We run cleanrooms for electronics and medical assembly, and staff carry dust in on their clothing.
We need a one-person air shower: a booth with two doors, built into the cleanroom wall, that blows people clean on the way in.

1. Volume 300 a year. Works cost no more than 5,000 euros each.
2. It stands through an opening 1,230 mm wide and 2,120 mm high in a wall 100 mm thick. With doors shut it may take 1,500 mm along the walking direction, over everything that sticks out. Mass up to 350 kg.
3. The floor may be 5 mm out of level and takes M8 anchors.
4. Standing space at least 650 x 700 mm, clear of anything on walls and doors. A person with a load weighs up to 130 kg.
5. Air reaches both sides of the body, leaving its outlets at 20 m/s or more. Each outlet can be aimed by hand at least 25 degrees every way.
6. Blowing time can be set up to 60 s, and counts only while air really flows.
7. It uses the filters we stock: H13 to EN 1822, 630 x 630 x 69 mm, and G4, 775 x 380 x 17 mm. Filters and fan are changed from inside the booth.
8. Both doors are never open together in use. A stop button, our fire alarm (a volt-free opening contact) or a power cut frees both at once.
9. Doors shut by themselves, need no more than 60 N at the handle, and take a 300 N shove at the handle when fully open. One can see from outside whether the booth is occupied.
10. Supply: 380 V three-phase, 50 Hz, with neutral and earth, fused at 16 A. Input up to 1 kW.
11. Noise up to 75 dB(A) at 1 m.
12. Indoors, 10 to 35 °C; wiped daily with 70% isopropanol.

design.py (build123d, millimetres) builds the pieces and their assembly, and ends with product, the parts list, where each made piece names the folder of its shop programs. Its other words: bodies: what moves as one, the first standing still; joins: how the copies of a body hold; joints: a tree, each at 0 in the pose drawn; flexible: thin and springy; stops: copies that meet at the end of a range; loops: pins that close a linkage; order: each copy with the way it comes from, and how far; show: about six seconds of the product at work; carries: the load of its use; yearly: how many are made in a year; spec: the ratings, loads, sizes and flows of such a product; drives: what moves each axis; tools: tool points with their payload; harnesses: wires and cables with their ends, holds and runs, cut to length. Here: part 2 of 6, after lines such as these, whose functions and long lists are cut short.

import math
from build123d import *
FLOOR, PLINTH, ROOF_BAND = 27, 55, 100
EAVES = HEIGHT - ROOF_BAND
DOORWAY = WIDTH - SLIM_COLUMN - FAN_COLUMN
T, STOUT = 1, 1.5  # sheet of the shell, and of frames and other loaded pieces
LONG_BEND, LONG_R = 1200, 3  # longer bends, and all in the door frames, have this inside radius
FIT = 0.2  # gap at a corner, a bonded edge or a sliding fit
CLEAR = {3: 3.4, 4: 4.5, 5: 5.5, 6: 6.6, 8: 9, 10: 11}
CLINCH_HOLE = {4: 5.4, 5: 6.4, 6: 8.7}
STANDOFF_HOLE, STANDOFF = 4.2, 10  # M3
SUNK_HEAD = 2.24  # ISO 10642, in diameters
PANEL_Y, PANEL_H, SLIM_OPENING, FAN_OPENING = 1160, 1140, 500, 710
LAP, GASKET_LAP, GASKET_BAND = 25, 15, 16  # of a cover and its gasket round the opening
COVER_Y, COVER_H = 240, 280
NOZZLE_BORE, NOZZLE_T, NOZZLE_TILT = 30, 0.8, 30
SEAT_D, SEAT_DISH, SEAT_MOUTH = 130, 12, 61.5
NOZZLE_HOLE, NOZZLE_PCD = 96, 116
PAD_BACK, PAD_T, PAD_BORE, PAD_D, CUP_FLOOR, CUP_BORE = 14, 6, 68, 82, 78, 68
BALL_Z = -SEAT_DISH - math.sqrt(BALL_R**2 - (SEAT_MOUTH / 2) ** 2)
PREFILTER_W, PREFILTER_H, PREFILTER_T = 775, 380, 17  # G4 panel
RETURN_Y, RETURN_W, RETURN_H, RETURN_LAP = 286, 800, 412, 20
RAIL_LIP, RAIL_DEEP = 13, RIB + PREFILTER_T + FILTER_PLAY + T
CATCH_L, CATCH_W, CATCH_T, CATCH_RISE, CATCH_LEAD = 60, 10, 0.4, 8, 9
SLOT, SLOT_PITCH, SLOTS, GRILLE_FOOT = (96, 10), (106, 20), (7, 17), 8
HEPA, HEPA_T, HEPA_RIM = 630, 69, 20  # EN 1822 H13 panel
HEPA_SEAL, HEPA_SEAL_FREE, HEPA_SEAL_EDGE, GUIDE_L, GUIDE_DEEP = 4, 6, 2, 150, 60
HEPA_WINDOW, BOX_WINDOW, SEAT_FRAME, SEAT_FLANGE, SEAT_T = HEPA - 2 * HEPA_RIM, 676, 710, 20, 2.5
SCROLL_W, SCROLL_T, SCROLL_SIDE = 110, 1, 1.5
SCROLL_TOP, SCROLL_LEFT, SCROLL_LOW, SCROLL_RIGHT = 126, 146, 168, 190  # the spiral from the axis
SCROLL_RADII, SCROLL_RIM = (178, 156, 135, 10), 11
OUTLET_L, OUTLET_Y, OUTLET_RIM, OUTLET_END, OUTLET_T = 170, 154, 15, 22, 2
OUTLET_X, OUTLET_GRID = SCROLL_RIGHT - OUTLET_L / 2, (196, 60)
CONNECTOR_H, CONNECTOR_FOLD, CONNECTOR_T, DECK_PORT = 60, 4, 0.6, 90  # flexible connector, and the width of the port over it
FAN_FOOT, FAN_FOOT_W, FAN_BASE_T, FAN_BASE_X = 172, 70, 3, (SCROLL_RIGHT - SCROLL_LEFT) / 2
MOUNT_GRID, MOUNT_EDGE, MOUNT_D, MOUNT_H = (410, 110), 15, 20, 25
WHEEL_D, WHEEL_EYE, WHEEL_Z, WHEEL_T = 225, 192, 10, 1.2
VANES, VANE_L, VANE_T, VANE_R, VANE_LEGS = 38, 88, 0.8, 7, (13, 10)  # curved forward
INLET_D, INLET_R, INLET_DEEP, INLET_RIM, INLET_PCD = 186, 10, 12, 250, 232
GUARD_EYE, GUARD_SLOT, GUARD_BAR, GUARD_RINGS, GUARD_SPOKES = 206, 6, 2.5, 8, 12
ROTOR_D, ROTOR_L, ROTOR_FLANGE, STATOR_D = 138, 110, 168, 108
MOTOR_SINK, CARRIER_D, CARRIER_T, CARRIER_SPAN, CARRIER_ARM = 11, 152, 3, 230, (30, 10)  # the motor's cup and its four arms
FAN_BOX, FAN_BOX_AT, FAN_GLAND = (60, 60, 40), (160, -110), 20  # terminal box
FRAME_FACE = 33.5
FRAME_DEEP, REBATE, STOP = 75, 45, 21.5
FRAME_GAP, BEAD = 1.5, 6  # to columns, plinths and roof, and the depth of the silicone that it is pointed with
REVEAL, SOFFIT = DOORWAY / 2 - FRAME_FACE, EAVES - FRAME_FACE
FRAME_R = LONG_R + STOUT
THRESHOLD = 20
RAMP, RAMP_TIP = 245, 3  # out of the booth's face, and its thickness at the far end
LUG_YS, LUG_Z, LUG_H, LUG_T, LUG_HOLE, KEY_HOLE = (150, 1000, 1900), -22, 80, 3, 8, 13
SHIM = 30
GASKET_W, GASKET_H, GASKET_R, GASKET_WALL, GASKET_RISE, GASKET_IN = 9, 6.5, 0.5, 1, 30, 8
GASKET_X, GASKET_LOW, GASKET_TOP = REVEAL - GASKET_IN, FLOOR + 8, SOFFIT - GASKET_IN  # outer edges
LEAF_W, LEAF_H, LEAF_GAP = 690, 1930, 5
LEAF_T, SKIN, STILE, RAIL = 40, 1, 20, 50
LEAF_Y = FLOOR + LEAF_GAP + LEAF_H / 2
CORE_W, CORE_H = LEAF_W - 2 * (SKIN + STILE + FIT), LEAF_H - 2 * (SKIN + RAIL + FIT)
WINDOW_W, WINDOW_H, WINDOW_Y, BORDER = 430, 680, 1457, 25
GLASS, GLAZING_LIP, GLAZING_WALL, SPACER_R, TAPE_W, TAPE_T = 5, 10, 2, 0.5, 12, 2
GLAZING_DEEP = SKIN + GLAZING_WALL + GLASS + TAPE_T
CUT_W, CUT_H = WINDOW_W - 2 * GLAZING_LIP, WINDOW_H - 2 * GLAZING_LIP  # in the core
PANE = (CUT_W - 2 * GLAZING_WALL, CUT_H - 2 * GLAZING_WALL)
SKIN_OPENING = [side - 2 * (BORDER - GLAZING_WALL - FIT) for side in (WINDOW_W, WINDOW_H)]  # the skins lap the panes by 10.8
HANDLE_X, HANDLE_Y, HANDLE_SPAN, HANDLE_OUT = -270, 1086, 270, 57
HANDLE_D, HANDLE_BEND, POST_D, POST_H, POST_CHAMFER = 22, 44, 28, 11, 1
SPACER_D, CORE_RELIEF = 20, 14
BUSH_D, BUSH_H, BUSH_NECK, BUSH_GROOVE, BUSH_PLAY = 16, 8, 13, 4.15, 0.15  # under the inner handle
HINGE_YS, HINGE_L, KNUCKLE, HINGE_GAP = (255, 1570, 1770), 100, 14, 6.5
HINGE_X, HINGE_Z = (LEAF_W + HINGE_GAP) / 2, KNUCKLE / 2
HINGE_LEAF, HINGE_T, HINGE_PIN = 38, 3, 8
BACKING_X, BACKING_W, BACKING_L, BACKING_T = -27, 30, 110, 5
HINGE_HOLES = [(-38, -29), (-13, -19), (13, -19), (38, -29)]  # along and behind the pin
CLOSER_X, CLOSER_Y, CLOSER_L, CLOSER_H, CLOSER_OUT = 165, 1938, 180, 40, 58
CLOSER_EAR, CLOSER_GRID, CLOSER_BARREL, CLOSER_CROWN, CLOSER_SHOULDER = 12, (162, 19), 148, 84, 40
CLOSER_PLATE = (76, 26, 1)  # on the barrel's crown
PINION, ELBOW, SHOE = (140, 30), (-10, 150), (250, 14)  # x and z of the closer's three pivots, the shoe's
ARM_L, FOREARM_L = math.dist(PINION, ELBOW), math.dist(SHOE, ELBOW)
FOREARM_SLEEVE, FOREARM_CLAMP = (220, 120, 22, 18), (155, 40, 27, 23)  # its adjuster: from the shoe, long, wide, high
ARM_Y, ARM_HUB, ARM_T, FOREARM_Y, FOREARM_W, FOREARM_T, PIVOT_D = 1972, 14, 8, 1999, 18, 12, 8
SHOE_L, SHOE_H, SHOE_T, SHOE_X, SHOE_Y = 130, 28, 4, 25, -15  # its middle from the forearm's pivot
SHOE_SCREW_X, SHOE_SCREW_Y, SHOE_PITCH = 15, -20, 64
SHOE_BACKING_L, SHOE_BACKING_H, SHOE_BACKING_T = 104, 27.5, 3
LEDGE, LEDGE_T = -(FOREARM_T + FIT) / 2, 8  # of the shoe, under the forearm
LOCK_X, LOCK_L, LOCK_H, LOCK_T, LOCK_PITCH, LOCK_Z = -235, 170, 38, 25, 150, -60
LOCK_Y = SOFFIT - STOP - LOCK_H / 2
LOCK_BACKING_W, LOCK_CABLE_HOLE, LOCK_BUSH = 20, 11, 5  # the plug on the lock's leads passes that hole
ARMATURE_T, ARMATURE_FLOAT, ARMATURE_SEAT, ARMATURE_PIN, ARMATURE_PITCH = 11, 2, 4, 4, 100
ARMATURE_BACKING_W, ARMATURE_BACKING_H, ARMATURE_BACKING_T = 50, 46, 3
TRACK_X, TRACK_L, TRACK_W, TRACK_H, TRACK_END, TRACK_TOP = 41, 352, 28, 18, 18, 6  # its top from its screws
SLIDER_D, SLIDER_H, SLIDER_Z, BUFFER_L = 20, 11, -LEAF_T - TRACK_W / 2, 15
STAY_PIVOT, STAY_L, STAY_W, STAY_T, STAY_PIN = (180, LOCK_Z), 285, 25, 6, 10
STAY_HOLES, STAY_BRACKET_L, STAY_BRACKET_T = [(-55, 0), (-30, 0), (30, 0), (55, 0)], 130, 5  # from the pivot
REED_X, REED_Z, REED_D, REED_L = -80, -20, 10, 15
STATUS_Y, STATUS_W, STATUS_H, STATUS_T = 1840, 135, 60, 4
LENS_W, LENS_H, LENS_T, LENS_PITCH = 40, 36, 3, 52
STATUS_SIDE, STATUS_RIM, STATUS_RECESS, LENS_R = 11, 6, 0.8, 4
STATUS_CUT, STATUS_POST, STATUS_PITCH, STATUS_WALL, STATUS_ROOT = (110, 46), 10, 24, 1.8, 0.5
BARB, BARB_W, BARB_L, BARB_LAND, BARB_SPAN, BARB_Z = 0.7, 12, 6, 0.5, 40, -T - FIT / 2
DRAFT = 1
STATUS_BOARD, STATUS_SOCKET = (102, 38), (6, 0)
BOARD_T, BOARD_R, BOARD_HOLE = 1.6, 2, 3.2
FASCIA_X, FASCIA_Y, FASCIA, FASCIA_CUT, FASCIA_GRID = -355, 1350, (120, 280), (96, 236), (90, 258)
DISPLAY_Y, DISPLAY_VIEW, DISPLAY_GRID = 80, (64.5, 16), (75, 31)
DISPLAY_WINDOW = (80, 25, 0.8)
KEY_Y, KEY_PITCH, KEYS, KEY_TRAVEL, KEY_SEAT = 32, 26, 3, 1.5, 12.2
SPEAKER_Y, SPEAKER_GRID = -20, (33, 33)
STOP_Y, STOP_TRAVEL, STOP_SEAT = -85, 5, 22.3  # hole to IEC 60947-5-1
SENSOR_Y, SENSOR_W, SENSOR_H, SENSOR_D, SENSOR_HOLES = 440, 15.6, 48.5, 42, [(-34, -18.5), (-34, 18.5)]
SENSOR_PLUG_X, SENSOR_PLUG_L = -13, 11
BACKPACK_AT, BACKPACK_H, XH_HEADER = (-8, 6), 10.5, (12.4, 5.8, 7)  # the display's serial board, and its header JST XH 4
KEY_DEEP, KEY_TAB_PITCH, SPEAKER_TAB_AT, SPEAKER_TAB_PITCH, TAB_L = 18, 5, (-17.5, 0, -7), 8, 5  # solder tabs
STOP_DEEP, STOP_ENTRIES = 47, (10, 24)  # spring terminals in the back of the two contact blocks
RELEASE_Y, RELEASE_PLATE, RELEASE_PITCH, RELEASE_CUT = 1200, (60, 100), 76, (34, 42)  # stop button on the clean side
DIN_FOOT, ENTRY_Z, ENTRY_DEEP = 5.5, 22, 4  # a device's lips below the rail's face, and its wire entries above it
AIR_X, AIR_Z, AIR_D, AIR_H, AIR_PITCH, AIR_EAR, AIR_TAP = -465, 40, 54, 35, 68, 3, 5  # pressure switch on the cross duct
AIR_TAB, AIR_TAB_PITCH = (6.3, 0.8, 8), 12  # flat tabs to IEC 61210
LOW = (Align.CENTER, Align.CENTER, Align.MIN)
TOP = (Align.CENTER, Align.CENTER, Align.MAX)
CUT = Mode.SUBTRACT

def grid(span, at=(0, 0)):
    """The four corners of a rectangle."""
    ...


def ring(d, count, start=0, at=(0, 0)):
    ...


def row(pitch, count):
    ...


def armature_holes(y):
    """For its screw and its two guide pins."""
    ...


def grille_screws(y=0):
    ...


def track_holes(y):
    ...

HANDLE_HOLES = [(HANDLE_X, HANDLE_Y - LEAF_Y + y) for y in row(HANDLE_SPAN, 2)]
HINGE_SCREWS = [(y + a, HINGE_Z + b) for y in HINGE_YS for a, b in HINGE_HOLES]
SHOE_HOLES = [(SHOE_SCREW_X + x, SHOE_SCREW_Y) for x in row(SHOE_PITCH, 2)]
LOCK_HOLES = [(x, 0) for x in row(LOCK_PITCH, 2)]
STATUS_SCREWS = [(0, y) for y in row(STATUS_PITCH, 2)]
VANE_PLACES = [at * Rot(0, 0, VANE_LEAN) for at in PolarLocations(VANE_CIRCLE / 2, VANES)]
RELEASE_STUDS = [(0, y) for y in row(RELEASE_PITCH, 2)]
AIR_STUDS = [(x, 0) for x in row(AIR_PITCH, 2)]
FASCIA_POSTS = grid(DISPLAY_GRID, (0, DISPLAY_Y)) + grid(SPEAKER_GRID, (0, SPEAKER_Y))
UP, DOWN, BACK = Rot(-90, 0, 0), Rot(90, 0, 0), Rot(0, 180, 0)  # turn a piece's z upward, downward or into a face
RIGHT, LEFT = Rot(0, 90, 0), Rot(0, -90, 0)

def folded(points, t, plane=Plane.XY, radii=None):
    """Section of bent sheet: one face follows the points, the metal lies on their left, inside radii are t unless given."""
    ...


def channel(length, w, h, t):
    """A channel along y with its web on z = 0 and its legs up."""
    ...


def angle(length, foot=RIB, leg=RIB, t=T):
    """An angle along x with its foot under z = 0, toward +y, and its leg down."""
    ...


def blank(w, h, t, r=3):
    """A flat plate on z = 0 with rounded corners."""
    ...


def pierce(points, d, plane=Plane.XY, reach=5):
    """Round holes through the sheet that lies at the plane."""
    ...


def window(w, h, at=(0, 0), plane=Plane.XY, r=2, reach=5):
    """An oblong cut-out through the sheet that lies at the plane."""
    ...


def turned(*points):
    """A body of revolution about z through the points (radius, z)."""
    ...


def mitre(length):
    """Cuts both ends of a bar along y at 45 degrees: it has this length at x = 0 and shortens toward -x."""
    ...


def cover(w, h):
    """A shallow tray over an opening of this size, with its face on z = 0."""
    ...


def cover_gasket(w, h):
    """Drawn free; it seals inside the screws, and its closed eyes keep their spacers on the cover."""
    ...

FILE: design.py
def make_nozzle_pad():
    """Soft EPDM sponge, 20 kPa at 25%, drawn free: ball and cup squeeze it by a quarter, which holds the aim and yields to 15 N at the spout."""
    with BuildPart() as pad:
        Cylinder(PAD_D / 2, PAD_T, align=LOW)
        Hole(PAD_BORE / 2)
    return pad.part


def make_nozzle_cup():
    floor = BALL_Z - PAD_BACK + T
    points = [(SEAT_D / 2, 0), (NOZZLE_HOLE / 2, 0), (CUP_FLOOR / 2, floor), (CUP_BORE / 2, floor)]
    with BuildPart() as cup:
        revolve(folded(points, NOZZLE_T, Plane.XZ, (3, 3)), Axis.Z)
        pierce(ring(NOZZLE_PCD, 3, 90), CLEAR[4])
    return cup.part


def make_access_cover():
    return cover(SLIM_OPENING, COVER_H)


def make_access_cover_gasket():
    return cover_gasket(SLIM_OPENING, COVER_H)


def make_return_grille():
    with BuildPart() as grille:
        with BuildSketch():
            RectangleRounded(RETURN_W + 2 * RETURN_LAP, RETURN_H + LAP, 3)
            with GridLocations(*SLOT_PITCH, *SLOTS):
                SlotOverall(*SLOT, mode=CUT)
        extrude(amount=T)
        pierce(grille_screws(), CLEAR[5])
    return grille.part


def make_grille_rib():
    """They take a kick on the grille; the outermost keep the air from passing the prefilter's ends."""
    return angle(PREFILTER_H, GRILLE_FOOT)


def make_filter_rail():
    """A Z that takes the edge of a prefilter 775 x 380 x 17, behind the grille's ribs."""
    points = [(RAIL_LIP, 0), (0, 0), (0, T - RAIL_DEEP), (-RAIL_LIP, T - RAIL_DEEP)]
    with BuildPart() as rail:
        extrude(folded(points, T, Plane.YZ), PREFILTER_W / 2 - 2, both=True)
    return rail.part


def make_filter_catch():
    """A leaf on a rail's lip, spot welded at its root. The prefilter rides in over its ramp; its square face, at x = 0, then stops it."""
    points = [(-CATCH_L, -CATCH_T), (CATCH_T, -CATCH_T), (CATCH_T, CATCH_RISE), (CATCH_LEAD, -CATCH_T)]
    with BuildPart() as catch:
        extrude(folded(points, CATCH_T, Plane.XZ, [4 * CATCH_T] * 2), CATCH_W / 2, both=True)
    return catch.part


def make_prefilter_frame():
    with BuildPart() as frame:
        Box(PREFILTER_W, PREFILTER_H, PREFILTER_T)
        fillet(frame.edges().filter_by(Axis.X), 1.5)
        Box(PREFILTER_W - 2, PREFILTER_H - 2, PREFILTER_T - 2, mode=CUT)
        Box(PREFILTER_W - 30, PREFILTER_H - 30, PREFILTER_T, mode=CUT)
    return frame.part


def make_prefilter_fleece():
    with BuildPart() as fleece:
        Box(PREFILTER_W - 2, PREFILTER_H - 2, PREFILTER_T - 2)
    return fleece.part


def make_hepa_filter_frame():
    with BuildPart() as frame:
        Box(HEPA, HEPA, HEPA_T, align=LOW)
        Box(HEPA_WINDOW, HEPA_WINDOW, HEPA_T, align=LOW, mode=CUT)
    return frame.part


def make_hepa_filter_media():
    pleats = 59
    fold = [(x, 8 if k % 2 else HEPA_T - 14) for k, x in enumerate(row(HEPA_WINDOW / (2 * pleats), 2 * pleats + 1))]
    with BuildPart() as media:
        with BuildSketch(Plane.XZ):
            Polygon(*fold, *[(x, z + 6) for x, z in fold[::-1]], align=None)
        extrude(amount=HEPA_WINDOW / 2, both=True)
    return media.part


def make_hepa_filter_gasket():
    """Drawn free: frame and seat squeeze it by a third."""
    with BuildPart() as gasket:
        Box(HEPA - 2 * HEPA_SEAL_EDGE, HEPA - 2 * HEPA_SEAL_EDGE, HEPA_SEAL_FREE)
        inside = HEPA - 2 * (HEPA_RIM - HEPA_SEAL_EDGE)
        Box(inside, inside, HEPA_SEAL_FREE, mode=CUT)
    return gasket.part


# Blower


def make_blower_scroll():
    """Wrapper, side plates, inlet bell, motor carrier, outlet flange, feet and terminal box, as the blower is sold."""
    tongue, inlet = SCROLL_RIGHT - OUTLET_L, SCROLL_W + SCROLL_SIDE
    right, left, top, neck = SCROLL_RIGHT + SCROLL_RIM, -SCROLL_LEFT - SCROLL_RIM, SCROLL_TOP + SCROLL_RIM, tongue - 2 * SCROLL_T
    spiral = [(SCROLL_RIGHT, OUTLET_Y), (SCROLL_RIGHT, -SCROLL_LOW), (-SCROLL_LEFT, -SCROLL_LOW),
              (-SCROLL_LEFT, SCROLL_TOP), (tongue, SCROLL_TOP), (tongue, OUTLET_Y)]
    outlet = Plane(Pos(OUTLET_X, OUTLET_Y, SCROLL_W / 2) * UP)
    feet = Plane(Pos(FAN_BASE_X, -FAN_FOOT - FAN_BASE_T, SCROLL_W / 2) * UP)
    with BuildPart() as scroll:
        extrude(folded(spiral, SCROLL_T, radii=SCROLL_RADII), SCROLL_W)
        for z, bore in ((-SCROLL_SIDE, CARRIER_D), (SCROLL_W, WHEEL_D)):
            with BuildSketch(Plane.XY.offset(z)) as side:
                Polygon((right, -FAN_FOOT), (right, OUTLET_Y), (neck, OUTLET_Y), (neck, top), (left, top), (left, -FAN_FOOT), align=None)
                fillet(side.vertices().sort_by_distance((left, top))[0], SCROLL_RADII[2] + SCROLL_RIM)
                Circle(bore / 2, mode=CUT)
            extrude(side.sketch, SCROLL_SIDE)
        bell = [(INLET_RIM / 2, inlet), (INLET_D / 2, inlet), (INLET_D / 2, SCROLL_W - INLET_DEEP)]
        revolve(folded(bell, SCROLL_SIDE, Plane.XZ, [INLET_R]), Axis.Z)
        Cylinder(CARRIER_D / 2, MOTOR_SINK + CARRIER_T, align=TOP)
        with PolarLocations(0, 2, 45, 180):
            Box(CARRIER_SPAN, *CARRIER_ARM, align=TOP)
        Cylinder(CARRIER_D / 2 - CARRIER_T, MOTOR_SINK, align=TOP, mode=CUT)
        with Locations(*[(x, y, SCROLL_W) for x, y in ring(INLET_PCD, 4, 45)]):  # nuts M4 for the guard
            Cylinder(4, 4, align=TOP)
        pierce(ring(INLET_PCD, 4, 45), 4, Plane.XY.offset(SCROLL_W))
        with BuildSketch(outlet) as flange:
            RectangleRounded(OUTLET_L + 2 * OUTLET_END, SCROLL_W + 2 * OUTLET_RIM, 3)
            Rectangle(OUTLET_L, SCROLL_W, mode=CUT)
        extrude(flange.sketch, OUTLET_T)
        with Locations(outlet), Locations(*grid(OUTLET_GRID)):  # nuts M5
            Cylinder(5, 4, align=TOP)
        pierce(grid(OUTLET_GRID), 5, outlet)
        with BuildSketch(feet) as soles, GridLocations(MOUNT_GRID[0] + 2 * MOUNT_EDGE - FAN_FOOT_W, 0, 2, 1):
            RectangleRounded(FAN_FOOT_W, MOUNT_GRID[1] + 2 * MOUNT_EDGE, 6)
        extrude(soles.sketch, FAN_BASE_T)
        pierce(grid(MOUNT_GRID), CLEAR[6], feet)
        with Locations((*FAN_BOX_AT, inlet)):
            Box(*FAN_BOX, align=LOW)
            with Locations(Pos(FAN_BOX[0] / 2, 0, FAN_BOX[2] / 2) * RIGHT):  # its cable gland
                Cylinder(10, FAN_GLAND, align=LOW)
    return scroll.part


def make_blower_wheel():
    inlet, outlet = VANE_LEGS
    vane = folded([(0, 0), (inlet, 0), (inlet, outlet)], VANE_T, radii=[VANE_R])
    with BuildPart() as wheel:
        for z, bore in ((WHEEL_Z, ROTOR_D), (WHEEL_Z + WHEEL_T + VANE_L, WHEEL_EYE)):  # disc and ring
            with BuildSketch(Plane.XY.offset(z)):
                Circle(WHEEL_D / 2)
                Circle(bore / 2, mode=CUT)
            extrude(amount=WHEEL_T)
        with BuildSketch(Plane.XY.offset(WHEEL_Z + WHEEL_T)), Locations(*VANE_PLACES):
            add(vane)
        extrude(amount=VANE_L)
    return wheel.part


def make_fan_motor_stator():
    """From the floor of the carrier's cup: flange, winding and bearing tube."""
    with BuildPart() as stator:
        turned((0, 0), (ROTOR_D / 2, 0), (ROTOR_D / 2, 12), (STATOR_D / 2, 12), (STATOR_D / 2, ROTOR_L - 20), (20, ROTOR_L - 20),
               (20, ROTOR_L - 8), (10, ROTOR_L - 8), (10, 10), (0, 10))
    return stator.part


def make_fan_motor_rotor():
    seat, bore, floor = MOTOR_SINK + WHEEL_Z, STATOR_D / 2 + 0.5, ROTOR_L - 7.9
    with BuildPart() as rotor:
        turned((0, 12), (9.97, 12), (9.97, floor), (bore, floor), (bore, seat - 6), (ROTOR_FLANGE / 2, seat - 6), (ROTOR_FLANGE / 2, seat),
               (ROTOR_D / 2, seat), (ROTOR_D / 2, ROTOR_L), (0, ROTOR_L))
        fillet(rotor.edges().filter_by(GeomType.CIRCLE).group_by(Axis.Z)[-1], 20)
    return rotor.part


def make_inlet_guard():
    """Keeps fingers from the wheel while the prefilter is out: slots of 6, over 10 from the vanes, to ISO 13857. 30 N put 70 MPa in a bar."""
    with BuildPart() as guard:
        with BuildSketch():
            Circle(INLET_RIM / 2)
            for k in range(GUARD_RINGS):
                r = GUARD_EYE / 2 - k * (GUARD_SLOT + GUARD_BAR)
                Circle(r, mode=CUT)
                Circle(r - GUARD_SLOT)
            with PolarLocations(GUARD_EYE / 4, GUARD_SPOKES):
                Rectangle(GUARD_EYE / 2 + GUARD_SLOT, 2 * GUARD_BAR)
        extrude(amount=GUARD_BAR)
        pierce(ring(INLET_PCD, 4, 45), CLEAR[4])
    return guard.part


def make_connector_flange():
    """Its sealing tape is left out."""
    with BuildPart() as frame:
        blank(OUTLET_L + 2 * OUTLET_END, SCROLL_W + 2 * OUTLET_RIM, OUTLET_T)
        window(OUTLET_L, SCROLL_W)
        pierce(grid(OUTLET_GRID), CLEAR[5])
    return frame.part


def make_connector_sleeve():
    """Coated cloth with a slack fold, so that it passes no force from the blower to the deck."""
    with BuildPart() as sleeve:
        for wall, mode in ((CONNECTOR_T, Mode.ADD), (0, CUT)):
            for z, out in ((OUTLET_T, wall), (CONNECTOR_H / 2, wall + CONNECTOR_FOLD), (CONNECTOR_H - OUTLET_T, wall)):
                with BuildSketch(Plane.XY.offset(z)):
                    Rectangle(OUTLET_L + 2 * out, SCROLL_W + 2 * out)
            loft(ruled=True, mode=mode)
    return sleeve.part


def make_mount_stud():
    with BuildPart() as plate:
        Cylinder(MOUNT_D / 2, 2, align=LOW)
        Cylinder(3, 18, align=TOP)
    return plate.part


def make_mount_rubber():
    with BuildPart() as rubber:
        turned((0, 2), (MOUNT_D / 2, 2), (MOUNT_D / 2, MOUNT_H - 2), (4.7, MOUNT_H - 2), (4.7, MOUNT_H - 7), (0, MOUNT_H - 7))
    return rubber.part


def make_mount_cap():
    with BuildPart() as plate:
        with Locations((0, 0, MOUNT_H)):
            Cylinder(MOUNT_D / 2, 2, align=TOP)
            Cylinder(4.7, 7, align=TOP)
            Hole(3, 6)
    return plate.part


# Door frames


def frame_section(plane):
    """Face, reveal, stop and back of the frame; the open side looks at the doorway's edge, x = 0."""
    stop = -FRAME_FACE - STOP
    return folded([(-FRAME_GAP, 0), (-FRAME_FACE, 0), (-FRAME_FACE, -REBATE), (stop, -REBATE), (stop, -FRAME_DEEP), (-FRAME_GAP, -FRAME_DEEP)],
                  STOUT, plane, [LONG_R] * 4)


def jamb():
    flat = FRAME_FACE - FRAME_R
    with BuildPart() as post:
        extrude(frame_section(Plane.XZ.offset(FRAME_GAP - EAVES)), EAVES - FRAME_GAP - FLOOR)
        with BuildSketch():  # the face is mitred, the rest runs up behind the head
            Polygon((0, EAVES), (-FRAME_FACE, EAVES), (-FRAME_FACE, EAVES - flat), (-flat, EAVES - flat), align=None)
        extrude(amount=-FRAME_R - STOUT, mode=CUT)
        pierce([(y, LUG_Z) for y in LUG_YS], KEY_HOLE, Plane.YZ.offset(-FRAME_FACE))
    return post.part


def make_hinge_jamb():
    with BuildPart() as post:
        add(jamb())
        pierce(HINGE_SCREWS, CLEAR[5], Plane.YZ.offset(-FRAME_FACE))
    return post.part


def make_strike_jamb():
    return mirror(jamb(), Plane.YZ)


def make_frame_head():
    end, flat = DOORWAY / 2, FRAME_FACE - FRAME_R
    with BuildPart() as head:
        extrude(frame_section(Plane.YZ), end, both=True)
        with BuildSketch():  # mitres
            Polygon((end, 0), (end - flat, -flat), (end - FRAME_FACE, -flat), (end - FRAME_FACE, -FRAME_DEEP), (end, -FRAME_DEEP), align=None)
            mirror(about=Plane.YZ)
        extrude(amount=FRAME_DEEP, both=True, mode=CUT)
        with Locations((-end, 0, FRAME_R - REBATE), (end, 0, FRAME_R - REBATE)):  # coped round the jambs' stops
            Box(2 * (FRAME_FACE + STOP), 2 * FRAME_DEEP, FRAME_DEEP, align=TOP, mode=CUT)
        pierce([(SHOE[0] + x, FOREARM_Y - EAVES + y) for x, y in SHOE_HOLES], CLEAR[5])
        pierce([(REED_X, REED_Z)], REED_D + FIT, Plane.XZ.offset(FRAME_FACE))
        over_lock = Plane(Pos(LOCK_X, -FRAME_FACE - STOP, LOCK_Z) * UP)
        pierce(LOCK_HOLES, CLEAR[5], over_lock)
        pierce([(0, 0)], LOCK_CABLE_HOLE, over_lock)
        pierce(STAY_HOLES, CLEAR[6], Plane(Pos(STAY_PIVOT[0], -FRAME_FACE - STOP, STAY_PIVOT[1]) * UP))
    return head.part


def lock_backing_blank():
    with BuildPart() as plate:
        blank(LOCK_L, LOCK_BACKING_W, BACKING_T)
        pierce([(0, 0)], LOCK_CABLE_HOLE)
    return plate.part


def make_lock_backing():
    """Tapped M5; it spreads a pull on the locked door over the head's stop."""
    with BuildPart() as plate:
        add(lock_backing_blank())
        pierce(LOCK_HOLES, 5)
    return plate.part


def stay_backing_blank():
    with BuildPart() as plate:
        blank(STAY_BRACKET_L, LOCK_BACKING_W, BACKING_T)
    return plate.part


def make_stay_backing():
    """Tapped M6; it lies in the head's stop, over the stay's bracket."""
    with BuildPart() as plate:
        add(stay_backing_blank())
        pierce(STAY_HOLES, 6)
    return plate.part


def make_shoe_backing():
    """A U from the head's face to its back, placed from the closer's shoe, which is screwed to it."""
    with BuildPart() as backing:
        with Locations((SHOE_SCREW_X, SOFFIT + FRAME_R + SHOE_BACKING_H / 2 - FOREARM_Y)):
            add(channel(SHOE_BACKING_H, SHOE_BACKING_L, FRAME_DEEP - 2 * STOUT, SHOE_BACKING_T), rotation=(180, 0, 0))
        pierce(SHOE_HOLES, CLINCH_HOLE[5])
    return backing.part


def make_threshold():
    with BuildPart() as sill:
        with BuildSketch(Plane.YZ):
            RectangleRounded(THRESHOLD, FRAME_DEEP - REBATE, 2 * STOUT)
            RectangleRounded(THRESHOLD - 2 * STOUT, FRAME_DEEP - REBATE - 2 * STOUT, STOUT, mode=CUT)
        extrude(amount=REVEAL - STOP, both=True)
    return sill.part


def make_ramp():
    """It lies on the ground before a door, and ends 5 under the leaf that swings over it."""
    with BuildPart() as ramp:
        with BuildSketch(Plane.YZ):
            Polygon((0, 0), (FLOOR, 0), (RAMP_TIP, RAMP), (0, RAMP), align=None)
        extrude(amount=DOORWAY / 2, both=True)
    return ramp.part


def make_frame_lug():
    with BuildPart() as lug:
        with Locations((-FRAME_DEEP / 2 - LUG_Z, 0)):
            Box(FRAME_DEEP - 2 * STOUT, LUG_H, LUG_T, align=LOW)
        pierce([(0, 0)], LUG_HOLE)
    return lug.part


def make_frame_shim():
    """Pushed in over a lug's screw; the fitter takes a thinner or thicker one where the gap asks for it."""
    with BuildPart() as shim:
        with BuildSketch():
            RectangleRounded(SHIM, SHIM, 3)
            with Locations((-SHIM / 2, 0)):
                SlotCenterToCenter(SHIM, CLEAR[6], mode=CUT)
        extrude(amount=FRAME_GAP)
    return shim.part


def backing_blank():
    with BuildPart() as plate, Locations((BACKING_X, 0)):
        Box(BACKING_W, BACKING_L, BACKING_T)
    return plate.part


def make_hinge_backing():
    """Tapped M5; x runs outward from the hinge pin."""
    with BuildPart() as plate:
        add(backing_blank())
        pierce([(z, y) for y, z in HINGE_HOLES], 5)
    return plate.part


def door_gasket(length):
    """A V, mitred and drawn free: the shut leaf bends its lip by 1.5. The lip points into the rebate, the way the leaf's heel wipes it."""
    rise = math.radians(GASKET_RISE)
    apex = -GASKET_W - (GASKET_R + GASKET_WALL) * (1 / math.tan(rise / 2) - 1)
    points = [(apex + GASKET_H / math.tan(rise), GASKET_H), (apex, 0), (0, 0)]
    with BuildPart() as gasket:
        extrude(folded(points, GASKET_WALL, Plane.XZ, [GASKET_R]), length / 2, both=True)
        mitre(length)
    return gasket.part


def make_jamb_gasket():
    return door_gasket(GASKET_TOP - GASKET_LOW)


def make_cross_gasket():
    return door_gasket(2 * GASKET_X)

# Door leaves


def make_outer_skin():
    with BuildPart() as skin:
        add(channel(LEAF_H, LEAF_W, LEAF_T, SKIN), rotation=(0, 180, 0))
        window(*SKIN_OPENING, (0, WINDOW_Y - LEAF_Y), r=0.5)
        pierce(HANDLE_HOLES, CLEAR[8])
        pierce(grid(CLOSER_GRID, (CLOSER_X, CLOSER_Y - LEAF_Y)), CLEAR[5])
        pierce([(y - LEAF_Y, z) for y, z in HINGE_SCREWS], CLEAR[5], Plane.YZ.offset(LEAF_W / 2))
    return skin.part


def make_inner_skin():
    with BuildPart() as skin:
        add(channel(LEAF_W - 2 * (SKIN + FIT), LEAF_H, LEAF_T - SKIN - FIT, SKIN), rotation=(0, 0, 90))
        fillet(skin.edges().filter_by(Axis.Y).group_by(Axis.Z)[-1], LONG_R)
        window(*SKIN_OPENING, (0, WINDOW_Y - LEAF_Y), r=0.5)
        pierce(HANDLE_HOLES, CLEAR[8])
        pierce(armature_holes(LOCK_Y - LEAF_Y) + track_holes(LOCK_Y - LEAF_Y), CLEAR[6])
        pierce([(REED_X, REED_Z + LEAF_T)], REED_D + FIT, Plane.XZ.offset(-LEAF_H / 2))
    return skin.part


def make_strike_stile():
    return channel(LEAF_H - 4 * SKIN, LEAF_T - 2 * SKIN, STILE, T)


def make_hinge_stile():
    with BuildPart() as stile:
        add(make_strike_stile())
        pierce([(z + LEAF_T / 2, y - LEAF_Y) for y, z in HINGE_SCREWS], CLEAR[5])
    return stile.part


def make_bottom_rail():
    with BuildPart() as rail:
        add(channel(CORE_W, LEAF_T - 2 * SKIN, RAIL, T), rotation=(0, 0, 90))
    return rail.part


def make_top_rail():
    top, side = LEAF_Y + LEAF_H / 2 - SKIN, LEAF_T / 2 - SKIN
    with BuildPart() as rail:
        add(make_bottom_rail())
        pierce(grid(CLOSER_GRID, (CLOSER_X, top - CLOSER_Y)), CLINCH_HOLE[5], Plane.XZ.offset(-side))
        pierce(armature_holes(top - LOCK_Y) + track_holes(top - LOCK_Y), CLEAR[6], Plane.XZ.offset(side))
        pierce([(REED_X, REED_Z + LEAF_T / 2)], REED_D + 1)
    return rail.part


def make_armature_backing():
    """A U across the top rail, placed from a screw of the armature or of the stay's track, whose pull it hands to both skins."""
    with BuildPart() as backing:
        with Locations((0, LEAF_Y + LEAF_H / 2 - SKIN - RAIL / 2 - LOCK_Y)):
            add(channel(ARMATURE_BACKING_H, ARMATURE_BACKING_W, LEAF_T - 2 * (SKIN + T), ARMATURE_BACKING_T))
        pierce([(0, 0)], CLINCH_HOLE[6])
    return backing.part


def make_door_core():
    with BuildPart() as core:
        with BuildSketch():
            Rectangle(CORE_W, CORE_H)
            with Locations((0, WINDOW_Y - LEAF_Y)):
                Rectangle(CUT_W, CUT_H, mode=CUT)
                with GridLocations(CUT_W, CUT_H, 2, 2):  # room for the spacers' mitres
                    Circle(CORE_RELIEF / 2, mode=CUT)
            with Locations(*HANDLE_HOLES):
                Circle((SPACER_D + FIT) / 2, mode=CUT)
        extrude(amount=LEAF_T - 2 * SKIN)
    return core.part


def window_spacer(length):
    wide, deep = BORDER - GLAZING_LIP, LEAF_T - 2 * GLAZING_DEEP
    with BuildPart() as spacer:
        with BuildSketch(Plane.XZ):
            with Locations((-wide / 2, 0)):
                RectangleRounded(wide, deep, SPACER_R)
                Rectangle(wide - 2 * T, deep - 2 * T, mode=CUT)
        extrude(amount=length / 2, both=True)
        mitre(length)
    return spacer.part


def glazing_strip(length):
    """A black rubber h: its groove grips the skin's edge, the pane lies on its inner lip, and its leg keeps the pane's edge off the core."""
    inner, bed = GLAZING_LIP - BORDER, -SKIN - GLAZING_WALL
    root = inner + GLAZING_WALL
    with BuildPart() as strip:
        with BuildSketch(Plane.XZ):
            Polygon((GLAZING_LIP, 0), (GLAZING_LIP, GLAZING_WALL), (inner, GLAZING_WALL), (inner, bed), (-GLAZING_WALL, bed),
                    (-GLAZING_WALL, -GLAZING_DEEP), (0, -GLAZING_DEEP), (0, -SKIN), (root, -SKIN), (root, 0), align=None)
        extrude(amount=length / 2 + GLAZING_LIP, both=True)
        mitre(length)
    return strip.part


def make_long_window_spacer():
    return window_spacer(CUT_H)


def make_short_window_spacer():
    return window_spacer(CUT_W)


def make_long_glazing_strip():
    return glazing_strip(CUT_H)


def make_short_glazing_strip():
    return glazing_strip(CUT_W)


def make_window_pane():
    with BuildPart() as pane:
        Box(*PANE, GLASS, align=LOW)
    return pane.part


def make_glazing_tape():
    """Laid round the back of a pane, which it bonds to the window's spacers."""
    with BuildPart() as tape:
        with BuildSketch():
            Rectangle(*PANE)
            Rectangle(*[side - 2 * TAPE_W for side in PANE], mode=CUT)
        extrude(amount=-TAPE_T)
    return tape.part


def make_pull_handle():
    end = HANDLE_SPAN / 2
    with BuildPart() as handle:
        with BuildLine(Plane.YZ):
            FilletPolyline((-end, POST_H), (-end, HANDLE_OUT), (end, HANDLE_OUT), (end, POST_H), radius=HANDLE_BEND)
        with BuildSketch(Plane.XY.offset(POST_H)):
            with Locations((0, -end)):
                Circle(HANDLE_D / 2)
                Circle(HANDLE_D / 2 - STOUT, mode=CUT)
        sweep()
    return handle.part


def handle_post():
    with BuildPart() as post:
        Cylinder(POST_D / 2, POST_H, align=LOW)
        chamfer(post.edges().group_by(Axis.Z)[-1], POST_CHAMFER)
    return post.part


def make_outer_handle_post():
    with BuildPart() as post:
        add(handle_post())
        Hole(4)  # M8
    return post.part


def make_inner_handle_post():
    """It slips over the handle bush, and a set screw M4 locks it in the bush's groove."""
    with BuildPart() as post:
        add(handle_post())
        Hole(BUSH_D / 2)
        with Locations(Plane.YZ * Pos(0, BUSH_H / 2)):
            Cylinder(2, POST_D, align=LOW, mode=CUT)
    return post.part


def make_handle_bush():
    with BuildPart() as bush:
        Cylinder((BUSH_D - BUSH_PLAY) / 2, BUSH_H, align=LOW)
        chamfer(bush.edges().group_by(Axis.Z)[-1], POST_CHAMFER / 2)
        with BuildSketch(Plane.XZ), Locations((BUSH_D / 2, BUSH_H / 2)):
            Rectangle(BUSH_D - BUSH_NECK, BUSH_GROOVE)
        revolve(axis=Axis.Z, mode=CUT)
        Hole(CLEAR[8] / 2)
    return bush.part


def make_handle_spacer():
    with BuildPart() as spacer:
        Cylinder(SPACER_D / 2, LEAF_T - 2 * SKIN, align=LOW)
        Hole(CLEAR[8] / 2)
    return spacer.part


# Door hardware


def hinge_leaf(side, knuckles):
    """Shut, with the pin along y; the leaf lies against the face at x = side * HINGE_GAP / 2."""
    pitch = HINGE_L / 5
    with BuildPart() as leaf:
        with Locations((side * (HINGE_GAP - HINGE_T) / 2, 0)):
            Box(HINGE_T, HINGE_L, HINGE_LEAF, align=TOP)
        for k, y in enumerate(row(pitch, 5)):
            with Locations(Pos(0, y) * UP):
                if k in knuckles:
                    Cylinder(KNUCKLE / 2, pitch - 0.1)
                else:
                    Box(KNUCKLE, KNUCKLE + 0.6, pitch + 0.1, mode=CUT)
        pierce([(0, 0)], HINGE_PIN, Plane.XZ, HINGE_L)
        with Locations(*[Pos(side * (HINGE_GAP / 2 - HINGE_T), y, z) * Rot(0, -90 * side, 0) for y, z in HINGE_HOLES]):
            Cone(5 * SUNK_HEAD / 2 - HINGE_T, 5 * SUNK_HEAD / 2, HINGE_T, align=TOP, mode=CUT)  # countersinks for ISO 10642 M5
    return leaf.part


def make_hinge_frame_leaf():
    return hinge_leaf(1, (0, 2, 4))


def make_hinge_door_leaf():
    return hinge_leaf(-1, (1, 3))


def make_hinge_pin():
    with BuildPart() as pin:
        Cylinder(KNUCKLE / 2, 3, align=LOW)
        fillet(pin.edges().group_by(Axis.Z)[-1], 1.5)
        Cylinder(HINGE_PIN / 2, HINGE_L / 6, align=TOP)  # tight in the top knuckle by a knurl, which is drawn plain
        Cylinder(HINGE_PIN / 2 - 0.03, HINGE_L - 5, align=TOP)
    return pin.part


def make_closer_body():
    barrel, crown, pinion = CLOSER_BARREL / 2, CLOSER_CROWN / 2, (PINION[0] - CLOSER_X, PINION[1])
    with BuildPart() as body:
        with BuildSketch(Plane.XZ) as plan:  # the barrel swells over the pinion
            Polygon((-barrel, 0), (barrel, 0), (barrel, CLOSER_SHOULDER), (crown, CLOSER_OUT), (-crown, CLOSER_OUT),
                    (-barrel, CLOSER_SHOULDER), align=None)
            fillet(plan.vertices().filter_by_position(Axis.Y, 1, CLOSER_OUT), 6)
        extrude(amount=CLOSER_H / 2, both=True)
        fillet(body.faces().filter_by(Axis.Y).edges().filter_by_position(Axis.Z, 1, CLOSER_OUT + 1), 4)
        blank(CLOSER_L, CLOSER_H - 2, CLOSER_EAR, r=6)
        with Locations((0, 0, CLOSER_OUT)):
            Box(*CLOSER_PLATE, align=LOW)
        with Locations(Plane.XZ * Pos(*pinion, 1.5)):  # pinion bearings, the lower one capped
            Cylinder(14, CLOSER_H + 9)
            with Locations((0, 0, (CLOSER_H + 9) / 2)):  # the cap's slotted screw
                Cylinder(5, 2, align=LOW)
                with Locations((0, 0, 2)):
                    Box(10, 1.2, 2, mode=CUT)
        with Locations(*[Pos(-barrel, y, 24) * LEFT for y in (-8, 8)]):  # sweep and latch valves, slotted
            Cylinder(4, 2, align=LOW)
            with Locations((0, 0, 2)):
                Box(8, 1.2, 2, mode=CUT)
        pierce([pinion], 14, Plane.XZ.offset(-CLOSER_H / 2), CLOSER_H)
        pierce(grid(CLOSER_GRID), CLEAR[5], reach=CLOSER_EAR)
    return body.part


def make_closer_pinion():
    """z = 0 is the shoulder under the arm."""
    with BuildPart() as pinion:
        Cylinder(6.97, ARM_Y - CLOSER_Y + CLOSER_H / 2, align=TOP)
        Box(9.5, 9.5, ARM_HUB - 0.5, align=LOW)
        pierce([(0, 0)], 6, Plane.XY.offset(ARM_HUB), reach=12)
    return pinion.part


def pivot_pin(x, z):
    """A riveted pin through an eye of the forearm, whose middle is at z."""
    with Locations((x, 0, z)):
        Cylinder(PIVOT_D / 2 - 0.04, FOREARM_T + FIT)
    with Locations((x, 0, z + (FOREARM_T + FIT) / 2)):
        Cylinder(7, 3, align=LOW)


def make_closer_arm():
    """A deep hub takes the pinion's square, and lifts the bar close under the forearm."""
    rise, bar = FOREARM_Y - ARM_Y, ARM_HUB - ARM_T
    with BuildPart() as arm:
        with BuildSketch(Plane.XY.offset(bar)), Locations((ARM_L / 2, 0)):
            SlotCenterToCenter(ARM_L, 20)
        extrude(amount=ARM_T)
        Cylinder(13, ARM_HUB, align=LOW)
        Box(9.6, 9.6, ARM_HUB, align=LOW, mode=CUT)
        with Locations((ARM_L, 0, bar)):
            Cylinder(8, rise - bar - (FOREARM_T + FIT) / 2, align=LOW)
            Cylinder(6, 3, align=TOP)  # the rivet's lower head
        pivot_pin(ARM_L, rise)
    return arm.part


def make_closer_forearm():
    clamp_x, *_, clamp_h = FOREARM_CLAMP
    with BuildPart() as forearm:
        for middle, length, wide, high in (FOREARM_SLEEVE, FOREARM_CLAMP):
            with BuildSketch(Plane.YZ.offset(middle)):
                RectangleRounded(wide, high, 4)
            extrude(amount=length / 2, both=True)
        with BuildSketch(Plane.XY.offset(clamp_h / 2)), Locations((clamp_x, 0)):  # the head of the clamp's screw
            RegularPolygon(5, 6, major_radius=False)
        extrude(amount=4)
        with BuildSketch():
            with Locations((FOREARM_L / 2, 0)):
                SlotCenterToCenter(FOREARM_L, FOREARM_W)
        extrude(amount=FOREARM_T / 2, both=True)
        pierce([(0, 0), (FOREARM_L, 0)], PIVOT_D, reach=FOREARM_T)
    return forearm.part


def forearm_angle(door):
    """Degrees between the forearm and the booth's face, with the door so many degrees open."""
    hinge = Vector(HINGE_X, HINGE_Z)
    reach = hinge + (Vector(PINION) - hinge).rotate(Axis.Z, -door) - Vector(SHOE)
    spread = math.acos((reach.length**2 + FOREARM_L**2 - ARM_L**2) / (2 * reach.length * FOREARM_L))
    return math.degrees(math.atan2(reach.Y, reach.X) - spread)


def make_closer_shoe():
    """About the forearm's pivot, z up and y toward the frame."""
    out, end = SHOE[1], SHOE_X + SHOE_L / 2
    with BuildPart() as shoe:
        with BuildSketch(Plane.XZ.offset(-out)), Locations((SHOE_X, SHOE_Y)):
            RectangleRounded(SHOE_L, SHOE_H, 5)
        extrude(amount=SHOE_T)
        with BuildSketch(Plane.XY.offset(LEDGE)) as plan:
            Polygon((-12, out), (-12, -12), (20, -12), (end, 6), (end, out), align=None)
            fillet(plan.vertices().filter_by_position(Axis.Y, -out, out / 2), 8)
        extrude(amount=-LEDGE_T)
        pivot_pin(0, 0)
        pierce(SHOE_HOLES, CLEAR[5], Plane.XZ.offset(-out))
    return shoe.part


def slider_x(door):
    """Where the stay's slider stands along the leaf, with the door so many degrees open."""
    hinge = Vector(HINGE_X, HINGE_Z)
    pivot = hinge + (Vector(STAY_PIVOT) - hinge).rotate(Axis.Z, door)
    return pivot.X - math.sqrt(STAY_L**2 - (pivot.Y - SLIDER_Z) ** 2)


def make_stay_track():
    """About the middle between its screws, which run along z; the groove opens toward +y."""
    with BuildPart() as track:
        with Locations(Pos(0, TRACK_TOP) * UP):
            Box(TRACK_L, TRACK_W, TRACK_H, align=TOP)
            Box(TRACK_L - 2 * TRACK_END, SLIDER_D + 2 * FIT, SLIDER_H + T, align=TOP, mode=CUT)
        pierce([(x - TRACK_X, y) for x, y in track_holes(0)], CLEAR[6], reach=TRACK_W)
    return track.part


def make_stay_buffer():
    """It lies in the end of the track's groove."""
    with BuildPart() as buffer, Locations(Pos((TRACK_L - BUFFER_L) / 2 - TRACK_END, TRACK_TOP) * UP):
        Box(BUFFER_L, SLIDER_D + 2 * FIT, SLIDER_H + T, align=TOP)
    return buffer.part


def make_stay_arm():
    """About its pivot, with its top on z = 0 and the slider under its far end."""
    with BuildPart() as arm:
        with BuildSketch(), Locations((STAY_L / 2, 0)):
            SlotCenterToCenter(STAY_L, STAY_W)
        extrude(amount=-STAY_T)
        with Locations((STAY_L, 0, -STAY_T)):
            Cylinder(SLIDER_D / 2, SLIDER_H, align=TOP)
        Hole(STAY_PIN / 2)
    return arm.part


def make_stay_bracket():
    """About the arm's riveted pivot, with its underside on z = 0."""
    with BuildPart() as bracket:
        blank(STAY_BRACKET_L, STAY_W, STAY_BRACKET_T, r=4)
        Cylinder(STAY_PIN / 2 - 0.04, STAY_T + FIT, align=TOP)
        with Locations((0, 0, -STAY_T - FIT)):
            Cylinder(8, 0.5, align=TOP)
        with Locations(*[Pos(x, y) * BACK for x, y in STAY_HOLES]):
            CounterSinkHole(CLEAR[6] / 2, 6 * SUNK_HEAD / 2, counter_sink_angle=90)
    return bracket.part


def make_lock_magnet():
    """Its pole face lies on z = 0."""
    screws = LOCK_Z + LEAF_T + ARMATURE_FLOAT + ARMATURE_T
    with BuildPart() as magnet:
        Box(LOCK_L, LOCK_H, LOCK_T, align=TOP)
        fillet(magnet.edges().filter_by(Axis.Y), 2)
        with GridLocations(0, 14, 1, 2):  # potted coil between the three poles
            Box(124, 6, 0.6, mode=CUT)
        with Locations(Pos(0, LOCK_H / 2, screws) * UP):  # cable bush
            Cylinder(3.8, LOCK_BUSH, align=LOW)
        pierce([(x, screws) for x in row(LOCK_PITCH, 2)], CLEAR[5], Plane.XZ, LOCK_H)
    return magnet.part


def make_lock_armature():
    with BuildPart() as plate:
        blank(130, 33, ARMATURE_T)
        with GridLocations(ARMATURE_PITCH, 0, 2, 1):  # guide pins, loose in the door
            Cylinder(ARMATURE_PIN / 2, 2 * ARMATURE_PIN, align=TOP)
        with Locations((0, 0, ARMATURE_T)):
            CounterBoreHole(CLEAR[6] / 2, 5.5, ARMATURE_T - ARMATURE_SEAT)
    return plate.part


def make_armature_washer():
    with BuildPart() as washer:
        Cylinder(14, 2.5)
        Hole(CLEAR[6] / 2)
    return washer.part


def make_reed_capsule():
    """The contact and its magnet have the same flanged case, which is bedded in silicone."""
    with BuildPart() as case:
        Cylinder(REED_D / 2 + 1, 0.8, align=LOW)
        Cylinder(REED_D / 2, REED_L, align=TOP)
    return case.part


# Status unit


def spring_slot():
    """Lets the bezel's skirt spring at a barb; it widens toward +y."""
    with BuildPart() as slot:
        with BuildSketch(Plane.ZX.offset(STATUS_CUT[1] / 2 - 2 * STATUS_WALL)), Locations((BARB_Z / 2, 0)):
            Rectangle(-BARB_Z, BARB_SPAN)
        extrude(amount=STATUS_H, taper=-DRAFT)
    return slot.part


def make_status_bezel():
    w, h = STATUS_CUT[0] - 2 * FIT, STATUS_CUT[1] - 2 * FIT
    lenses = [(x, 0) for x in row(LENS_PITCH, 2)]
    with BuildPart() as bezel:
        with BuildSketch():
            RectangleRounded(STATUS_W, STATUS_H, 3)
        extrude(amount=STATUS_T, taper=DRAFT)
        fillet(bezel.edges().group_by(Axis.Z)[-1], 1)
        window(STATUS_W - 2 * STATUS_SIDE, STATUS_H - 2 * STATUS_RIM, plane=Plane.XY.offset(STATUS_T), reach=STATUS_RECESS)
        with BuildSketch():  # the rim is cored out from behind
            RectangleRounded(STATUS_W - 2 * STATUS_WALL, STATUS_H - 2 * STATUS_WALL, 3 - STATUS_WALL)
            RectangleRounded(*STATUS_CUT, 3, mode=CUT)
            Rectangle(BARB_SPAN + 2 * STATUS_WALL, STATUS_H, mode=CUT)
        extrude(amount=STATUS_T - STATUS_RECESS - STATUS_WALL, mode=CUT)
        for wall, mode in ((0, Mode.ADD), (STATUS_WALL, CUT)):  # skirt
            with BuildSketch():
                RectangleRounded(w - 2 * wall, h - 2 * wall, 3 - wall)
            extrude(amount=-STATUS_POST, taper=-DRAFT if wall else DRAFT, mode=mode)
        with BuildSketch():  # light baffle
            Rectangle(STATUS_WALL, STATUS_PITCH)
        extrude(amount=-STATUS_POST, taper=DRAFT)
        with BuildSketch(), Locations(*STATUS_SCREWS):  # posts for the board
            Circle(3)
        extrude(amount=-STATUS_POST, taper=DRAFT)
        floors = [bezel.faces().sort_by_distance((x, 0, -FIT))[0] for x, _ in lenses]
        fillet([edge for floor in floors for edge in floor.edges()], STATUS_ROOT)
        with BuildSketch(Plane.XY.offset(-STATUS_POST)), Locations(*STATUS_SCREWS):  # for tapping screws 2.9
            Circle(1.2)
        extrude(amount=STATUS_POST, taper=0.6 * DRAFT, mode=CUT)
        with BuildSketch(Plane.YZ):  # barbs that snap behind the column's sheet
            Polygon((h / 2 - BARB, BARB_Z), (h / 2 - BARB, BARB_Z - BARB_L), (h / 2 + BARB, BARB_Z - BARB_LAND), (h / 2 + BARB, BARB_Z), align=None)
            mirror(about=Plane.YZ)
        extrude(amount=BARB_W / 2, both=True)
        with PolarLocations(0, 2):
            add(spring_slot(), mode=CUT)
        with BuildSketch(Plane.XY.offset(STATUS_T - LENS_T)), Locations(*lenses):
            RectangleRounded(LENS_W + 2 * FIT, LENS_H + 2 * FIT, LENS_R + FIT)
        extrude(amount=LENS_T, taper=-DRAFT, mode=CUT)
        for at in lenses:
            window(LENS_W - LENS_R, LENS_H - LENS_R, at, reach=STATUS_T)
    return bezel.part


def make_status_lens():
    with BuildPart() as lens:
        blank(LENS_W, LENS_H, LENS_T, r=LENS_R)
    return lens.part


def make_status_board():
    with BuildPart() as board:
        blank(*STATUS_BOARD, BOARD_T, r=BOARD_R)
        pierce(STATUS_SCREWS, BOARD_HOLE)
    return board.part


# Controls


def make_control_fascia():
    with BuildPart() as fascia:
        blank(*FASCIA, STOUT, r=6)
        window(*DISPLAY_VIEW, (0, DISPLAY_Y), r=1)
        pierce([(x, KEY_Y) for x in row(KEY_PITCH, KEYS)], KEY_SEAT)
        pierce([(0, SPEAKER_Y), *ring(13, 6, at=(0, SPEAKER_Y)), *ring(26, 12, at=(0, SPEAKER_Y))], 4)
        pierce([(0, STOP_Y)], STOP_SEAT)
        pierce(FASCIA_POSTS, STANDOFF_HOLE)
        pierce(grid(FASCIA_GRID), CLEAR[5])
    return fascia.part


def make_release_plate():
    with BuildPart() as plate:
        blank(*RELEASE_PLATE, STOUT, r=6)
        pierce([(0, 0)], STOP_SEAT)
        pierce(RELEASE_STUDS, CLEAR[4])
    return plate.part


def make_air_switch():
    """Its port seals on the sheet at z = 0, over the tap; its two tabs stand on the top."""
    with BuildPart() as switch:
        Cylinder(AIR_D / 2, AIR_H, align=LOW)
        fillet(switch.edges().group_by(Axis.Z)[-1], 4)
        blank(AIR_PITCH + 12, 14, AIR_EAR)
        with Locations(*[(x, 0, AIR_H) for x in row(AIR_TAB_PITCH, 2)]):
            Box(*AIR_TAB, align=LOW)
        pierce([(0, 0)], AIR_TAP)
        pierce(AIR_STUDS, CLEAR[4])
    return switch.part


def make_display_window():
    with BuildPart() as pane:
        blank(*DISPLAY_WINDOW)
    return pane.part


def make_display():
    with BuildPart() as display:
        Box(80, 36, BOARD_T, align=TOP)
        Box(71.3, 24.3, 7.6, align=LOW)
        with Locations(BACKPACK_AT):  # serial backpack
            Box(41.5, 19, BACKPACK_H, align=TOP)
        with Locations((*BACKPACK_AT, -BACKPACK_H)):  # header JST XH 4
            Box(*XH_HEADER, align=TOP)
            Box(XH_HEADER[0] - 1.6, XH_HEADER[1] - 1.6, XH_HEADER[2], align=TOP, mode=CUT)
        pierce(grid(DISPLAY_GRID), 3.2)
    return display.part


def make_speaker():
    with BuildPart() as speaker:
        blank(40, 40, -BOARD_T)
        turned((0, 0), (18.5, 0), (18.5, -3), (13, -8), (15, -8), (15, -18), (0, -18))
        Cone(6, 17, 5, align=TOP, mode=CUT)
        with Locations(SPEAKER_TAB_AT):  # tag strip, with two solder tabs
            Box(8, SPEAKER_TAB_PITCH + 4, 1, align=LOW)
            with GridLocations(0, SPEAKER_TAB_PITCH, 1, 2):
                Box(0.5, 2.8, TAB_L, align=TOP)
        pierce(grid(SPEAKER_GRID), 3.2)
    return speaker.part


def make_key_body():
    with BuildPart() as body:
        turned((0, -KEY_DEEP), (5, -KEY_DEEP), (5, -12), (6, -12), (6, 0), (7, 0), (7, 0.7), (6.2, 1.5), (4.6, 1.5), (4.6, -1 - KEY_TRAVEL),
               (0, -1 - KEY_TRAVEL))
        with Locations(*[(x, 0, -KEY_DEEP) for x in row(KEY_TAB_PITCH, 2)]):  # solder tabs
            Box(0.5, 2.2, TAB_L, align=TOP)
    return body.part


def make_key_button():
    with BuildPart() as button:
        turned((0, -1), (4.5, -1), (4.5, 1.5), (4.2, 1.8), (0, 1.8))
    return button.part


def make_stop_button_body():
    with BuildPart() as body:
        turned((0, -13), (11, -13), (11, 0), (14.75, 0), (14.75, 10), (13.75, 11), (9.1, 11), (9.1, 7 - STOP_TRAVEL), (0, 7 - STOP_TRAVEL))
    return body.part


def make_stop_button_head():
    with BuildPart() as head:
        turned((0, 7), (9, 7), (9, 20), (20, 20), (20, 39), (0, 39))
        fillet(head.edges().filter_by(GeomType.CIRCLE).group_by(Axis.Z)[-1], 9.5)
    return head.part


def make_stop_button_contacts():
    with BuildPart() as contacts:
        with Locations((0, 0, -13)):
            Box(29.5, 29.5, 6, align=TOP)
        with Locations((-5, 0, -19), (5, 0, -19)):
            Box(9.7, 38, STOP_DEEP - 19, align=TOP)
        pierce(grid(STOP_ENTRIES), 3, Plane.XY.offset(-STOP_DEEP), ENTRY_DEEP)
    return contacts.part


def make_presence_sensor():
    with BuildPart() as sensor:
        Box(SENSOR_D, SENSOR_H, SENSOR_W, align=(Align.MAX, Align.CENTER, Align.MIN))
        fillet(sensor.edges().filter_by(Axis.Z), 0.8)
        with Locations((0, 0, SENSOR_W / 2)):  # lens
            Box(1, 29, 11.5, mode=CUT)
        with Locations(Pos(SENSOR_PLUG_X, -SENSOR_H / 2, SENSOR_W / 2) * DOWN):  # M12 plug
            Cylinder(6, SENSOR_PLUG_L, align=LOW)
        pierce(SENSOR_HOLES, 4.2, reach=SENSOR_W)
    return sensor.part
